We supply clamping and feeding units to a large maker of assembly machines, which reopens our prices every year.
We need a compact double-acting air cylinder, 16 mm bore and 30 mm stroke, to build in our own works.

1. Volume: 20,000 a year. Strokes of 10 and 20 mm will follow and must not need new forming tools.
2. Cost: no more than 18 dollars complete, with 3% off each year after the first.
3. Force before seal friction: push 101 N at 5 bar and 201 N at 10 bar; pull at least 65 N at 5 bar.
4. Stroke 30 mm, +1.0/0. On the customer's guide it moves 1.9 kg at 200 mm/s, or 0.3 kg at 500 mm/s. It must stop these loads itself at both ends, at up to 10 bar.
5. The rod tip may see 3 N sideways when fully out.
6. Air: filtered, without oil, up to 10 bar; proof pressure 15 bar. Unloaded, it must start at 1 bar.
7. Surroundings: -10 to 70 °C indoors, with no regreasing.
8. Room: 35 x 35 mm across and 60 mm long with the rod in. Mass: 100 g at most.
9. Mounting: four M3 socket screws on a 20 mm square, passing right through from either end, heads sunk.
10. Air fittings: two M5 x 0.8 on one side, with studs of 3 to 4 mm and a 0.5 mm face gasket.
11. Rod end: M4 female thread, 8 mm deep, held with a 6 mm spanner.
12. Our fitters must be able to change every moving seal with hand tools.
13. Type and pressure must be readable from the fitting side and from one side next to it.

The designer's answer:

**What the loads come to**

The bore gives the push: π/4 × 16² × 0.5 MPa = 101 N, and 201 N at 10 bar. The pull sets the rod. An 8 mm rod leaves 151 mm², or 75 N at 5 bar. A 10 mm rod would leave 61 N and miss the 65 N asked for. A 6 mm rod has nothing to cut 6 mm flats from. So the rod is 8 mm.

Lifting 1.9 kg takes 19 N, and reaching 200 mm/s within 5 mm takes 8 N more. The 75 N pull covers that at 5 bar. Stopping is harder: ½ × 1.9 × 0.2² = 0.038 J, and 0.3 kg at 500 mm/s gives the same, with up to 201 N of air still pushing.

**One housing or three**

A tube between two caps is the usual small cylinder. Each cap needs about 9 mm for an M5 port, so the length is 18 + 30.3 of travel + 6.2 of piston + 3.5 of rod tip = 58 mm. That only just fits in 60, and it adds two ported caps and their seals.

I put everything in one body and bring the ports in through its side, over the collar and the piston. The stack is 9 mm to the front stop, 30.3 of travel, 6.2 of piston, 2.5 of rear plate and 0.5 of recess. The body is 48.5 mm long, and 52 mm with the rod tip.

The section is 29 mm square, trimmed at the corners to a 38 mm circle. The M3 counterbores, 6.5 wide and 3.5 deep, set it: about 1.2 mm of metal remains outside them. Three sides have a recess 2.5 deep, which saves about 14 g (3 × 35 mm² × 48.5 mm). The wall there is still 4 mm round the cylinder and 3.5 mm round the collar's seat, where 15 bar stresses it by less than 4 MPa (1.5 × 8.5 / 3.5).

**A body that can change length**

Die casting would need new tooling for each stroke, and pores could leak. Solid bar would have to be drilled out and milled on three sides. A hollow extrusion in 6061-T6 needs one die for all strokes; only the saw length, the machining and the rod change. In steel the body alone would weigh about 170 g. The bore is honed and hard anodised, so it needs no liner.

**Closing the ends**

The front must open for new seals, so the collar sits behind a standard 18 x 1 retaining ring. At the rear, a second ring and O-ring would fit the length but add two bought pieces and a groove for each. A turned plate is pressed in with sealant instead, 0.075 mm tight after coating, and the body's edge is staked over its chamfer. At proof pressure it carries 1.5 × 227 mm² = 340 N, and a hard stop loads it with up to 0.6 kN. The staked lip alone would take the stop at 22 MPa in shear, on π × 17 × 0.5 = 26.7 mm².

**Getting seals past holes and edges**

The bore narrows from 18 to 17 to 16 mm in two cones at 30° to the axis. The gasket is at most 17.4 across on its collar, so it passes the ring groove free and the first cone closes it. The piston seal, 16.4 across, passes the front port free and the second cone closes it.

At work, before the bumpers give, the seal groove stops 0.2 mm behind the second cone when the rod is out. It stops 0.25 mm before the rear feed hole when the rod is in.

**Stopping 0.038 J**

Metal on metal, with an assumed stiffness of 50 kN/mm, gives 201 + √(201² + 2 × 50,000 × 38) = 2.2 kN. The piston's press seat should grip with about 1.1 kN, an estimate still to be tested. Air cushions would need spears, seals and needle screws, which the price doesn't allow.

A polyurethane ring at each stop, 1.5 thick and 0.6 proud of its hub, should give about 0.3 mm and bring the peak to some 0.7 kN at the front and 0.6 kN at the rear, where the air pushes less. At 0.7 kN the flank of the ring groove, about 24 mm², sees 29 MPa. The same ring serves both ends, so one mould makes 40,000 a year.

A plain ring would mask the piston at the start: only the 47 mm² outside it would feel air, or 5 N at 1 bar. Three vents across the face let air inside. Even if the contact face gets none, 14 N remains going out and 9 N going in.

**Rod, collar and piston**

The rod is stainless steel 304, ground and polished, so there is no plating to break at the thread. It runs directly in the hard-anodised aluminium collar; a separate bush would cost a piece and a press. With 3 N at the extended tip, the inner land carries 3 × 36 / 4.9 = 22 N on 8 × 2.1 mm, or 1.3 MPa.

A screwed piston would need a lock and its own air seal. Ours is pressed 0.05 mm tight on a 5 mm spigot, whose hollow end is flared into a countersink. If the press took nothing, 0.7 kN would put 67 MPa on the 10.4 mm² neck.

Collar, piston and plate are turned from 6061-T6 bar. The collar's fits and grooves are cut in one chucking, which keeps them coaxial.

**Ports and air lines**

Both M5 ports are on one flat strip, 35 mm apart. Full thread is 3.6 deep, against 3.5 for the longest stud with its gasket. The front port runs through into the room round the collar's nose. The rear port is 6 mm deep, with a 1.5 mm feed hole set 1.2 mm back to clear the seal. At 500 mm/s the chamber takes 100 cm³/s, or 57 m/s through that hole. The customer adds fittings, tube and throttles; there are no cables.

**Bought pieces**

These are the retaining ring, a U-cup for the rod, a two-way piston seal and a 15 x 1 O-ring. The three seals are nitrile, which suits -10 to 70 °C.

**Assembly and service**

1. Press in the rear plate and stake it.
2. Press the piston on the rod and flare the spigot; then fit the seal and bumper.
3. Fit the rod seal, gasket and bumper to the collar.
4. Grease the bore and insert piston and rod from the front.
5. Cover the rod's flats, slide the collar on and snap in the ring.
6. Cycle it, test for leaks and stick on the label.

For new seals, a fitter vents the air, takes out the ring with pliers and pulls the rod; the piston brings the collar with it.

**Check against the brief**

- Volume: machine times for 20,000 a year are still to be worked out. Other strokes: met; the die, mould and small pieces stay the same.
- Cost: not costed; 18 dollars, and 3% less each year after the first, must be shown before release. The extrusion, shared bumper, pressed plate and bushless collar serve it.
- Force: met, 101 and 201 N out, 75 N in at 5 bar.
- Stroke: nominally 30.3 mm unsqueezed and about 30.6 at 10 bar when warm. The tolerances of body, collar, piston, plate and bumpers are still to be set, within -0.3/+0.4 mm together.
- Speed and stopping: to be tested. The bumper's stiffness is assumed. 1.9 kg at 500 mm/s is six times the rated energy and not allowed.
- Side load: pressure is low; wear to be tested.
- 15 bar: to be tested. The weak spot is the rear port's floor, 0.5 mm thick, at 0.75 × 1.5 × 2.1² / 0.5² = 20 MPa; the feed hole in it raises that locally.
- Start at 1 bar: to be tested; I expect 3 to 8 N of friction, close to the 9 N going in.
- Temperature and grease life: to be tested.
- Room: met, 29.1 x 29.1 x 52 mm with the label.
- Mass: met, 84 g.
- Screws, fittings and rod end: met; 3 mm heads in 3.5 mm counterbores on a 20 mm square, 3.6 mm of port thread for 3.5 of stud, M4 8 mm deep with 6 mm flats.
- Seal change: met, from the front.
- Marking: to be tested. The label wraps one corner and shows on both sides, but its print is still to be laid out.

One point stays open. The piston has no wear ring, so side load could make it gall; if the wear test shows that, it must get one. A hard warm stop can carry the seal's edge briefly over the front cone, or to the edge of the rear feed hole. I accept that, as the seal's crown, 0.5 mm further in, stays in the bore and short of the hole. The rod is free to turn, so a load that must keep its angle needs the guide.

design.py (build123d, millimetres) builds the pieces and their assembly, and ends with product, the parts list, where each made piece names the folder of its shop programs. Its other words: bodies: what moves as one, the first standing still; joins: how the copies of a body hold; joints: a tree, each at 0 in the pose drawn; flexible: thin and springy; stops: copies that meet at the end of a range; order: each copy with the way it comes from, and how far; show: about six seconds of the product at work; stands: false if it is held, hung or bolted down; mounted: what a wall, door or bench holds; set: formed after fitting; yearly: how many are made in a year; spec: the ratings, loads, sizes and flows of such a product; drives: what moves each axis; tools: tool points with their payload.

FILE: design.py
"""Compact double-acting air cylinder, 16 mm bore and 30 mm stroke, with through holes and a female rod thread.

Every piece is built about the bore: its z runs from the rod end to the rear, its y toward the ports.
"""
from math import hypot, radians, tan

from build123d import *


# Ratings
BORE_D = 16
STROKE = 30
TRAVEL = STROKE + 0.3  # bumper to bumper, unsqueezed: the stroke is held to +1.0/0
ROD_D = 8
MOST_BAR, PROOF_BAR = 10, 15
RATED_N, PEAK_N = 101, 201  # push at 5 bar and at 10 bar, before seal friction
SPEED = 500  # mm/s
PAYLOAD_KG = 1.9  # guided, at 200 mm/s

# Lead-ins
CHAMFER = 0.3
LEAD_ANGLE = 30  # from the axis, where the seals, the rear plate and the rod's spigot enter
LEAD_SLOPE = tan(radians(LEAD_ANGLE))
MOUTH_L = 0.5  # at both mouths of the body and at both ends of the rod

# Body: the extruded section
SIDE = 29
CORNER_D = 38  # the corners are trimmed to this circle
BODY_L = 18.5 + STROKE
RECESS_W, FLANK_ANGLE = 16.5, 45  # between two corner ribs
RECESS_DEPTH = 2.5
STRIP_W = 9.8
STRIP_DRAFT = 18
GROOVE_DEPTH = 1.5
RIB_R = 0.5
ROOT_R = 1
GROOVE_R = 0.4

# Body: mounting, for four ISO 4762 M3 screws from either end
MOUNT_PITCH = 20
MOUNT_D = 3.5
COUNTERBORE_D, COUNTERBORE_DEPTH = 6.5, 3.5

# Body: ports for M5 x 0.8 fittings with a face gasket
PORT_D, PORT_PITCH = 5, 0.8
PORT_DRILL_D = PORT_D - PORT_PITCH
PORT_SINK_D = 5.4
PORT_THREAD = 3.6  # full thread: a fitting's stud of 3 to 4 enters 3.5 at most with its gasket of 0.5
PORT_TAP_DEPTH = PORT_THREAD + 1.5 * PORT_PITCH  # the tip of a bottoming tap, ahead of the full thread by its lead
PORT_DEPTH = PORT_TAP_DEPTH + 1.5 * PORT_PITCH  # room under the tap: the rear port keeps a flat floor, the front one runs through
DRILL_POINT = 140
FRONT_PORT_Z, REAR_PORT_Z = 8, BODY_L - 5.5
REAR_FEED_D, REAR_FEED_SHIFT = 1.5, 1.2  # set back, clear of the piston seal

# Body: the bore narrows in two cones, so that each seal passes every edge unsqueezed and is closed by a cone of its own
MOUTH_D = 18  # wider than the gasket on its collar
SEAT_D = 17  # the seats of collar and rear plate; wider than the free piston seal
SEAT_Z = 3.9  # the first cone ends here; it leads the gasket in and stops the collar
BORE_Z = 10.7  # the second ends here, behind the front port; it leads the piston seal in
SEAT_CONE_L = (MOUTH_D - SEAT_D) / 2 / LEAD_SLOPE
BORE_CONE_L = (SEAT_D - BORE_D) / 2 / LEAD_SLOPE

# Retaining ring DIN 472 18 x 1 and its groove
RING_Z, RING_T = 1.5, 1  # the standard's edge margin and thickness
RING_GROOVE_D, RING_GROOVE_W = 19, 1.1
RING_BACK_W, RING_END_W = 2.2, 1.2
EYE_D, EYE_HOLE_D, EYE_PITCH_D, EYE_ANGLE = 3.8, 2, 14.6, 32  # lugs 4.1 high

BUMPER_D, BUMPER_BORE_D, BUMPER_T = 14, 10.4, 1.5
BUMPER_PROUD = 0.6  # beyond its hub, so that no metal lands
BUMPER_LIP_T = 0.6
VENTS, VENT_W, VENT_DEPTH = 3, 1, 0.4  # across its face, so that air reaches the whole piston at either stop
HUB_D, BEAD_D, BEAD_EDGE = 9.6, 10.2, 0.1  # on collar and piston alike
HUB_H = BUMPER_T - BUMPER_PROUD

# Collar
COLLAR_Z = RING_Z + RING_T  # the flange's outer face bears on the ring
STOP_Z = 9  # the piston meets the front bumper here at full stroke
COLLAR_FIT = 0.1
FLANGE_D, COLLAR_D, COLLAR_L = MOUTH_D - COLLAR_FIT, SEAT_D - COLLAR_FIT, STOP_Z - BUMPER_PROUD - COLLAR_Z
COLLAR_PLAY = 0.2  # between the cones, so that the ring snaps in after anodising; air holds the collar on the ring
FLANGE_L = SEAT_Z - COLLAR_Z - COLLAR_PLAY + COLLAR_FIT / 2 / LEAD_SLOPE  # with its cone
COLLAR_RIM_L = 3.8
BOSS_D, BOSS_H, BOSS_EDGE = 9.4, 2, 0.2  # round the rod; the lugs of the closed ring pass it
NOSE_D, NOSE_Z = BUMPER_D, COLLAR_L - HUB_H  # the front bumper's seat; air from the front port passes round it
GASKET_D, GASKET_CORD = 15, 1  # O-ring
GASKET_GROOVE_D, GASKET_GROOVE_W, GASKET_GROOVE_Z = 15.4, 1.4, 1.5
ROD_GROOVE_D, ROD_GROOVE_W, ROD_GROOVE_Z = 11, 2.5, 1

ROD_SEAL_W, ROD_SEAL_HEEL, ROD_SEAL_LIP = 2.2, 0.9, 0.55
PISTON_SEAL_W, PISTON_SEAL_R = 1.7, 0.5
NOTCH_W, NOTCH_DEPTH, NOTCH_PITCH = 0.5, 1, 0.7  # in the piston seal
SQUEEZE = 0.2  # of each lip

# Piston
PISTON_Z = STOP_Z + TRAVEL
PISTON_D, PISTON_L = BORE_D - 0.1, 6.2
PISTON_RIM_L = 4.7
RELIEF_D, RELIEF_Z = BUMPER_D, PISTON_L - HUB_H  # the rear bumper's seat; air from the rear port passes round it
PISTON_GROOVE_D, PISTON_GROOVE_W = 11, 2
OVERRUN = 0.2  # so that the seal's crown stays in the bore while the front bumper gives
PISTON_GROOVE_Z = BORE_Z - STOP_Z + OVERRUN

# Rod
ROD_FIT_D = ROD_D - 0.06  # 0.035 of play is left in the anodised collar
ROD_OUT = 3.5
ROD_L = ROD_OUT + PISTON_Z
FLATS, FLATS_L = 6, 3  # for a 6 mm spanner
ROD_THREAD_D, ROD_PITCH, ROD_THREAD = 4, 0.7, 8  # M4 x 0.7
ROD_DRILL_D = ROD_THREAD_D - ROD_PITCH
ROD_TAP_DEPTH, ROD_DRILL_DEPTH = ROD_THREAD + 1.5, ROD_THREAD + 3
SPIGOT_D, SPIGOT_PRESS = 5, 0.05  # tight in the piston, so that no air passes and the seat shares the piston's blow with the flare
RIVET_D, RIVET_SUNK = 6.8, 0.3  # the spigot's end is flared into a 90 degree countersink, below the hub's face
HOLLOW_D, HOLLOW_DEPTH = 3.5, 2  # that end is drilled, so that it flares under less force than the piston bears
FLARE_D = 5.1  # the hollow's mouth after flaring

# Rear plate: pressed in with sealant, and the body's lip is staked over it; the lip backs it against air and the piston's blow
PLATE_Z = PISTON_Z + PISTON_L
PLATE_T, PLATE_PRESS = 2.5, 0.05  # the seat's anodising adds 0.025 to the press
POCKET_D, POCKET_DEPTH = BUMPER_D + 1, BUMPER_PROUD  # the rear bumper lands on its floor, with room to bulge
REAR_RECESS_D = 20
LIP = 0.5  # it fills the plate's 45 degree chamfer
STAKE_D, STAKE_DEPTH = 18.8, 0.2  # the flat punch's step, which gives the lip its metal
REAR_FLOOR_Z = PLATE_Z + PLATE_T + STAKE_DEPTH

# Label: polyester film, without its print
LABEL_L, LABEL_T, LABEL_R = 26, 0.1, 1.5
LABEL_EDGE = 8.5  # from the middle of the top face
LABEL_TUCK = 2  # its lower end lies on the flank under the rib

AXIS_HEIGHT = SIDE / 2


def ring_sketch(corners):
    """Half a section through the bore's axis, from (radius, z) corners."""
    with BuildSketch(Plane.XZ) as section:
        Polygon(*corners, align=None)
    return section.sketch


def groove_sketch(inner_d, outer_d, z, width):
    return ring_sketch([(inner_d / 2, z), (outer_d / 2, z), (outer_d / 2, z + width), (inner_d / 2, z + width)])


def hub_sketch(bore_d, z):
    """Half the hub that holds a bumper on its seat at z: a neck for the lip, and a bead with a lead-in."""
    neck, bead, top = HUB_D / 2, BEAD_D / 2, z + HUB_H
    return ring_sketch([
        (bore_d / 2, z), (neck, z), (neck, z + BUMPER_LIP_T), (bead, z + BUMPER_LIP_T), (bead, top - BEAD_EDGE), (bead - BEAD_EDGE, top), (bore_d / 2, top)])


def circles(part, d, z):
    """The round edges about the axis that have this diameter, at this z."""
    return part.edges().filter_by(GeomType.CIRCLE).filter_by(lambda e: abs(2 * e.radius - d) < 1e-4 and abs(e.arc_center.Z - z) < 1e-4)


def drill_point(d):
    """From a drill's full diameter to its tip."""
    return d / 2 / tan(radians(DRILL_POINT / 2))


def drill_sketch(d, depth):
    """Half a drilled hole with its point, from z = 0 to depth."""
    return ring_sketch([(0, 0), (d / 2, 0), (d / 2, depth), (0, depth + drill_point(d))])


def port_plane(z):
    """The port strip, z behind the front face."""
    return Plane((0, SIDE / 2, z), x_dir=(0, 0, 1), z_dir=(0, 1, 0))


def body_section():
    """The outline of the extrusion: four corner ribs, three recesses and the port strip between its grooves."""
    half, rib, run = SIDE / 2, RECESS_W / 2, 1 / tan(radians(FLANK_ANGLE))
    floor = rib - RECESS_DEPTH * run
    strip_foot = STRIP_W / 2 + GROOVE_DEPTH * tan(radians(STRIP_DRAFT))
    with BuildSketch() as section:
        Rectangle(SIDE, SIDE)
        Circle(CORNER_D / 2, mode=Mode.INTERSECT)
        with PolarLocations(half, 3, start_angle=180, angular_range=270):
            Polygon((0, rib), (-RECESS_DEPTH, floor), (-RECESS_DEPTH, -floor), (0, -rib), align=None, mode=Mode.SUBTRACT)
        groove = Polygon(
            (STRIP_W / 2, half), (strip_foot, half - GROOVE_DEPTH), (rib - GROOVE_DEPTH * run, half - GROOVE_DEPTH), (rib, half), align=None, mode=Mode.SUBTRACT)
        mirror(groove, Plane.YZ, mode=Mode.SUBTRACT)

        # Radii for the extrusion die, from the axis outward: recess roots, grooves, ribs
        corners = section.vertices().sort_by(lambda v: hypot(v.X, v.Y))
        for group, radius in ((corners[:6], ROOT_R), (corners[6:12], GROOVE_R), (corners[12:], RIB_R)):
            fillet([section.vertices().sort_by_distance(v)[0] for v in group], radius)
    return section.sketch


def make_body(staked=True):
    with BuildPart() as body:
        extrude(body_section(), BODY_L, dir=(0, 0, 1))

        # Bore: mouth, collar seat and cylinder, then the rear plate's seat with its lead-in
        mouth, seat, lead = MOUTH_D / 2, SEAT_D / 2, MOUTH_L * LEAD_SLOPE
        revolve(ring_sketch([
            (0, 0), (mouth + lead, 0), (mouth, MOUTH_L), (mouth, SEAT_Z - SEAT_CONE_L), (seat, SEAT_Z),
            (seat, BORE_Z - BORE_CONE_L), (BORE_D / 2, BORE_Z), (BORE_D / 2, PLATE_Z),
            (seat, PLATE_Z), (seat, REAR_FLOOR_Z - MOUTH_L), (seat + lead, REAR_FLOOR_Z), (REAR_RECESS_D / 2, REAR_FLOOR_Z),
            (REAR_RECESS_D / 2, BODY_L), (0, BODY_L)]), Axis.Z, mode=Mode.SUBTRACT)
        revolve(groove_sketch(BORE_D, RING_GROOVE_D, RING_Z, RING_GROOVE_W), Axis.Z, mode=Mode.SUBTRACT)

        # Mounting holes, counterbored at both ends
        with Locations(Plane.XY.offset(BODY_L), Plane.XY.reverse()), GridLocations(MOUNT_PITCH, MOUNT_PITCH, 2, 2):
            CounterBoreHole(MOUNT_D / 2, COUNTERBORE_D / 2, COUNTERBORE_DEPTH, BODY_L)

        # Ports: the front one opens into the collar's seat, the rear one through a feed hole in its floor
        for z, depth in ((FRONT_PORT_Z, SIDE / 2), (REAR_PORT_Z, PORT_DEPTH)):
            with Locations(port_plane(z)):
                CounterSinkHole(PORT_D / 2, PORT_SINK_D / 2, PORT_TAP_DEPTH, 90)
                Hole(PORT_DRILL_D / 2, depth)
        with Locations(port_plane(REAR_PORT_Z + REAR_FEED_SHIFT)):
            Hole(REAR_FEED_D / 2, SIDE / 2)

        # A flat punch drives the seat's edge down, over the rear plate's chamfer; that closes the lead-in
        if staked:
            flush = PLATE_Z + PLATE_T
            revolve(groove_sketch(BORE_D, STAKE_D, flush, STAKE_DEPTH), Axis.Z, mode=Mode.SUBTRACT)
            revolve(ring_sketch([(seat - LIP, flush), (seat, flush - LIP), (seat + lead, flush - LIP), (seat + lead, flush)]), Axis.Z)
    return body.part


def make_rear_plate():
    rim = (SEAT_D + PLATE_PRESS) / 2
    with BuildPart() as plate:
        revolve(ring_sketch([
            (0, 0), (rim - CHAMFER * LEAD_SLOPE, 0), (rim, CHAMFER), (rim, PLATE_T - LIP), (rim - LIP, PLATE_T), (0, PLATE_T)]), Axis.Z)
        with Locations(Plane.XY.reverse()):
            Hole(POCKET_D / 2, POCKET_DEPTH)
    return plate.part


def make_collar():
    """z = 0 is the flange's outer face."""
    with BuildPart() as collar:
        revolve(ring_sketch([
            (ROD_D / 2, -BOSS_H), (BOSS_D / 2, -BOSS_H), (BOSS_D / 2, 0), (FLANGE_D / 2, 0),
            (FLANGE_D / 2, FLANGE_L - SEAT_CONE_L), (COLLAR_D / 2, FLANGE_L), (COLLAR_D / 2, COLLAR_RIM_L), (NOSE_D / 2, COLLAR_RIM_L),
            (NOSE_D / 2, NOSE_Z), (ROD_D / 2, NOSE_Z)]), Axis.Z)
        revolve(hub_sketch(ROD_D, NOSE_Z), Axis.Z)
        revolve(groove_sketch(GASKET_GROOVE_D, SEAT_D, GASKET_GROOVE_Z, GASKET_GROOVE_W), Axis.Z, mode=Mode.SUBTRACT)
        revolve(groove_sketch(ROD_D, ROD_GROOVE_D, ROD_GROOVE_Z, ROD_GROOVE_W), Axis.Z, mode=Mode.SUBTRACT)
        for d, z in ((COLLAR_D, COLLAR_RIM_L), (ROD_D, -BOSS_H), (ROD_D, COLLAR_L)):
            chamfer(circles(collar, d, z), CHAMFER)
        chamfer(circles(collar, BOSS_D, -BOSS_H), BOSS_EDGE)
    return collar.part


def make_piston():
    """z = 0 is the face that lands on the front bumper."""
    with BuildPart() as piston:
        revolve(ring_sketch([
            (0, 0), (PISTON_D / 2, 0), (PISTON_D / 2, PISTON_RIM_L), (RELIEF_D / 2, PISTON_RIM_L),
            (RELIEF_D / 2, RELIEF_Z), (0, RELIEF_Z)]), Axis.Z)
        revolve(hub_sketch(0, RELIEF_Z), Axis.Z)
        revolve(groove_sketch(PISTON_GROOVE_D, BORE_D, PISTON_GROOVE_Z, PISTON_GROOVE_W), Axis.Z, mode=Mode.SUBTRACT)
        with Locations((0, 0, PISTON_L)):
            CounterSinkHole(SPIGOT_D / 2, RIVET_D / 2 + RIVET_SUNK, PISTON_L, 90)
        for d, z in ((PISTON_D, 0), (PISTON_D, PISTON_RIM_L), (SPIGOT_D, 0)):
            chamfer(circles(piston, d, z), CHAMFER)
    return piston.part


def make_bumper():
    """z = 0 is the back, which lies on the seat."""
    lip, bore, outer = HUB_D / 2, BUMPER_BORE_D / 2, BUMPER_D / 2
    with BuildPart() as bumper:
        revolve(ring_sketch([(lip, 0), (outer, 0), (outer, BUMPER_T), (bore, BUMPER_T), (bore, BUMPER_LIP_T), (lip, BUMPER_LIP_T)]), Axis.Z)
        chamfer(circles(bumper, HUB_D, 0), CHAMFER)
        with BuildSketch(Plane.XY.offset(BUMPER_T)), PolarLocations(outer, VENTS):
            Rectangle(outer, VENT_W)
        extrude(amount=-VENT_DEPTH, mode=Mode.SUBTRACT)
    return bumper.part


def make_rod(tail_l=None):
    """z = 0 is the tip. With tail_l the spigot is straight and of that length, as it is before its hollow end is flared."""
    spigot, hollow, head_z = (SPIGOT_D + SPIGOT_PRESS) / 2, HOLLOW_D / 2, ROD_L + PISTON_L - RIVET_SUNK
    if tail_l:
        tail = [(spigot, ROD_L + tail_l - MOUTH_L), (spigot - MOUTH_L * LEAD_SLOPE, ROD_L + tail_l), (hollow, ROD_L + tail_l)]
    else:
        tail = [(spigot, head_z - RIVET_D / 2 + spigot), (RIVET_D / 2, head_z), (FLARE_D / 2, head_z), (hollow, head_z - FLARE_D / 2 + hollow)]
    tail += [(hollow, head_z - HOLLOW_DEPTH), (0, head_z - HOLLOW_DEPTH - drill_point(HOLLOW_D))]
    with BuildPart() as rod:
        revolve(ring_sketch([
            (0, 0), (ROD_FIT_D / 2 - MOUTH_L * LEAD_SLOPE, 0), (ROD_FIT_D / 2, MOUTH_L), (ROD_FIT_D / 2, ROD_L), (spigot, ROD_L), *tail]), Axis.Z)
        revolve(drill_sketch(ROD_DRILL_D, ROD_DRILL_DEPTH), Axis.Z, mode=Mode.SUBTRACT)
        with Locations(Plane.XY.reverse()):
            CounterSinkHole(ROD_THREAD_D / 2, ROD_THREAD_D / 2 + CHAMFER, ROD_TAP_DEPTH, 90)
        with BuildSketch(), GridLocations(FLATS + ROD_D, 0, 2, 1):
            Rectangle(ROD_D, ROD_D)
        extrude(amount=FLATS_L, mode=Mode.SUBTRACT)
    return rod.part


def make_retaining_ring():
    """Drawn as it sits in its groove, with the gap toward +x."""
    outer = RING_GROOVE_D / 2
    gap = tan(radians(EYE_ANGLE)) * outer
    with BuildPart() as ring:
        with BuildSketch():
            Circle(outer)
            with Locations(((RING_BACK_W - RING_END_W) / 2, 0)):
                Circle(outer - (RING_BACK_W + RING_END_W) / 2, mode=Mode.SUBTRACT)
            Polygon((0, 0), (outer, -gap), (outer, gap), align=None, mode=Mode.SUBTRACT)
            with PolarLocations(EYE_PITCH_D / 2, 2, -EYE_ANGLE, 4 * EYE_ANGLE):
                Circle(EYE_D / 2)
                Circle(EYE_HOLE_D / 2, mode=Mode.SUBTRACT)
        extrude(amount=RING_T)
    return ring.part


def make_rod_seal():
    """A U-cup; its lips point to the piston."""
    inner, outer, w = ROD_D / 2, ROD_GROOVE_D / 2, ROD_SEAL_W
    middle, lip_z = (inner + outer) / 2, ROD_SEAL_W - CHAMFER
    with BuildPart() as seal:
        revolve(ring_sketch([
            (inner, 0), (outer, 0), (outer, ROD_SEAL_HEEL), (outer + SQUEEZE, lip_z), (outer, w), (outer + SQUEEZE - ROD_SEAL_LIP, w),
            (middle + SQUEEZE, ROD_SEAL_HEEL), (middle - SQUEEZE, ROD_SEAL_HEEL),
            (inner - SQUEEZE + ROD_SEAL_LIP, w), (inner, w), (inner - SQUEEZE, lip_z), (inner, ROD_SEAL_HEEL)]), Axis.Z)
    return seal.part


def make_piston_seal():
    """A slim two-way seal; a notch from each side makes its section a springy Z."""
    inner, outer, half = PISTON_GROOVE_D / 2 - SQUEEZE, BORE_D / 2 + SQUEEZE, PISTON_SEAL_W / 2
    middle = (inner + outer) / 2
    with BuildPart() as seal:
        with BuildSketch(Plane.XZ):
            with Locations((middle, 0)):
                RectangleRounded(outer - inner, PISTON_SEAL_W, PISTON_SEAL_R)
            for side in (1, -1):
                r = middle + side * NOTCH_PITCH / 2
                Polygon((r - side * NOTCH_W / 2, side * half), (r, side * (half - NOTCH_DEPTH)), (r + side * NOTCH_W / 2, side * half), align=None, mode=Mode.SUBTRACT)
        revolve(axis=Axis.Z)
    return seal.part


def make_gasket():
    """Stretched to the middle of its gland; it presses on the groove's root and on the seat alike."""
    with BuildPart() as gasket:
        Torus((GASKET_GROOVE_D + SEAT_D) / 4, GASKET_CORD / 2)
    return gasket.part


def make_label():
    """Wrapped round the near top rib, in the body's coordinates."""
    down = Vector(1, -1 / tan(radians(FLANK_ANGLE))).normalized()
    outward = down.rotate(Axis.Z, -90)
    end = Vector(-SIDE / 2, RECESS_W / 2) + down * LABEL_TUCK
    with BuildPart() as label:
        with BuildSketch(Plane.XY.offset((BODY_L - LABEL_L) / 2)):
            offset(body_section(), LABEL_T)
            add(body_section(), mode=Mode.SUBTRACT)
            Polygon((-LABEL_EDGE, SIDE), (-SIDE, SIDE), end + outward * RECESS_DEPTH, end - outward * RECESS_DEPTH, (-LABEL_EDGE, LABEL_EDGE), align=None, mode=Mode.INTERSECT)
        extrude(amount=LABEL_L)
        across = label.edges().filter_by(lambda e: abs(e.length - LABEL_T) < 1e-4)
        fillet(across, LABEL_R)
    return label.part


def on_axis(z):
    """The place of a piece whose origin lies z behind the front face."""
    return Location((z, 0, AXIS_HEIGHT)) * Plane.YZ.location


if __name__ == "__main__":
    assembly = Compound(children=[
        on_axis(0) * make_body(),  # Body-1
        on_axis(PLATE_Z) * make_rear_plate(),  # Rear plate-1
        on_axis(COLLAR_Z) * make_collar(),  # Collar-1
        on_axis(COLLAR_Z + GASKET_GROOVE_Z + GASKET_GROOVE_W / 2) * make_gasket(),  # Gasket-1
        on_axis(COLLAR_Z + ROD_GROOVE_Z) * make_rod_seal(),  # Rod seal-1
        on_axis(RING_Z) * make_retaining_ring(),  # Retaining ring-1
        on_axis(-ROD_OUT) * make_rod(),  # Rod-1
        on_axis(PISTON_Z) * make_piston(),  # Piston-1
        on_axis(PISTON_Z + PISTON_GROOVE_Z + PISTON_GROOVE_W / 2) * make_piston_seal(),  # Piston seal-1
        on_axis(COLLAR_Z + NOSE_Z) * make_bumper(),  # Bumper-1
        on_axis(PISTON_Z + RELIEF_Z) * make_bumper(),  # Bumper-2
        on_axis(0) * make_label(),  # Label-1
    ])

FRONT, REAR = [-1, 0, 0], [1, 0, 0]
ROD_TIP = [-ROD_OUT, 0, AXIS_HEIGHT]
PORT_MOUTH = SIDE - 1
CHAMBER = AXIS_HEIGHT - (BORE_D + NOSE_D) / 4  # the height of the ring of room under the collar's nose and the piston's relief

product = {
    "name": "Compact air cylinder, 16 mm bore, 30 mm stroke",
    "yearly": 20000,
    "pieces": {
        "Body": {"folder": "body", "material": "aluminium 6061-T6", "finish": "anodised aluminium", "set": True},
        "Rear plate": {"folder": "rear_plate", "material": "aluminium 6061-T6", "finish": "aluminium"},
        "Collar": {"folder": "collar", "material": "aluminium 6061-T6", "finish": "anodised aluminium"},
        "Piston": {"folder": "piston", "material": "aluminium 6061-T6", "finish": "aluminium"},
        "Rod": {"folder": "rod", "material": "stainless steel 304", "finish": "polished stainless steel", "set": True},
        # The bumpers are of 95 Shore A polyurethane
        "Bumper": {"folder": "bumper", "material": "TPU", "finish": "#d9c58f plastic"},
        # The label is silver metallised film, printed mostly black
        "Label": {"folder": "label", "material": "PET", "finish": "black plastic", "flexible": True},
        "Retaining ring": {"bought": "internal retaining ring DIN 472 18x1, phosphated", "material": "spring steel", "finish": "blackened steel", "flexible": True, "grams": 0.7},
        "Rod seal": {"bought": "pneumatic U-cup rod seal 8x11x2.2, NBR 70", "material": "rubber NBR", "finish": "black rubber", "grams": 0.1},
        "Piston seal": {"bought": "pneumatic two-way piston seal 16x11x1.7, NBR 70", "material": "rubber NBR", "finish": "black rubber", "grams": 0.2},
        "Gasket": {"bought": f"ORING {GASKET_D}x{GASKET_CORD}", "material": "rubber NBR", "finish": "black rubber"},
    },
    "bodies": {
        "body": ["Body-1", "Rear plate-1", "Collar-1", "Gasket-1", "Rod seal-1", "Retaining ring-1", "Bumper-1", "Label-1"],
        "rod": ["Rod-1", "Piston-1", "Piston seal-1", "Bumper-2"],
    },
    "joins": [
        ["Rear plate-1", "Body-1", "press"],  # with a film of sealant
        ["Body-1", "Rear plate-1", "stake"],
        ["Rod-1", "Piston-1", "press"],
        ["Rod-1", "Piston-1", "stake"],
        ["Retaining ring-1", "Body-1", "snap"],
        ["Bumper-1", "Collar-1", "snap"],
        ["Bumper-2", "Piston-1", "snap"],
        ["Label-1", "Body-1", "glue"],
    ],
    # The round rod slides under air and is free to turn; the grease on bore, rod and seals isn't drawn
    "joints": [{"name": "stroke", "type": "turn-slide", "on": "body", "moves": "rod", "at": [COLLAR_Z, 0, AXIS_HEIGHT], "axis": FRONT, "range": [0, TRAVEL]}],
    "stops": [
        {"joint": "stroke.slide", "at": 0, "between": ["Bumper-2", "Rear plate-1"]},
        {"joint": "stroke.slide", "at": TRAVEL, "between": ["Piston-1", "Bumper-1"]},
    ],
    # The ratings are those of the push; it pulls with three quarters of them
    "drives": [{"joint": "stroke.slide", "by": ["Body-1", "Piston-1"], "rated": RATED_N, "peak": PEAK_N, "speed": SPEED, "brake": False}],
    # The payload is moved on a guide of its own; the rod alone bears a few newtons across it
    "tools": [{"on": "Rod-1", "at": ROD_TIP, "payload_kg": PAYLOAD_KG}],
    # The rod seal is folded in, the other seals and the bumpers are stretched on, pliers close the ring, and a sleeve covers the flats while the rod seal passes
    "order": [
        {"put": ["Body-1"]},
        {"put": ["Rear plate-1"], "from": REAR, "travel": 10},
        {"group": "piston and rod", "steps": [
            {"put": ["Rod-1"]},
            {"put": ["Piston-1"], "from": REAR, "travel": 12},
            {"put": ["Piston seal-1"], "from": REAR, "travel": 10},
            {"put": ["Bumper-2"], "from": REAR, "travel": 5},
        ]},
        {"group": "collar", "steps": [
            {"put": ["Collar-1"]},
            {"put": ["Rod seal-1"], "from": REAR, "travel": 10},
            {"put": ["Gasket-1"], "from": REAR, "travel": 10},
            {"put": ["Bumper-1"], "from": REAR, "travel": 5},
        ]},
        {"put": ["@piston and rod"], "from": FRONT, "travel": 50},
        {"put": ["@collar"], "from": FRONT, "travel": 18},
        {"put": ["Retaining ring-1"], "from": FRONT, "travel": 10},
        {"put": ["Label-1"], "from": [0, -1, 1], "travel": 10},
    ],
    "show": [{"move": {"stroke.slide": end}, "seconds": seconds} for seconds in (1.6, 0.7, 0.7) for end in (TRAVEL, 0)],
    # At work it is screwed to the machine; loose, it also lies steady on its ribs.
    "stands": False,
    "mounted": ["Body-1"],
    "spec": {
        "size": [BODY_L + ROD_OUT, SIDE, SIDE],
        "grams": 84,
        "mates": [["Body-1", f"M{PORT_D}"], ["Body-1", f"holes {MOUNT_PITCH}"], ["Rod-1", f"M{ROD_THREAD_D}"]],
        "loads": [
            {"in": "Body-1", "bar": PROOF_BAR},
            {"joint": "stroke.slide", "newtons": PEAK_N},
            {"on": "Rod-1", "newtons": PEAK_N, "way": REAR, "at": ROD_TIP},
        ],
        # Each port feeds and vents one closed chamber: "out" is a point in that chamber
        "flows": [
            {"of": "air", "bar": MOST_BAR, "in": [REAR_PORT_Z, 0, PORT_MOUTH], "out": [PLATE_Z - 1, 0, CHAMBER], "open": {"stroke.slide": 0}, "bore": 1},
            {"of": "air", "bar": MOST_BAR, "in": [FRONT_PORT_Z, 0, PORT_MOUTH], "out": [STOP_Z - 1, 0, CHAMBER], "open": {"stroke.slide": TRAVEL}, "bore": 1},
        ],
    },
}
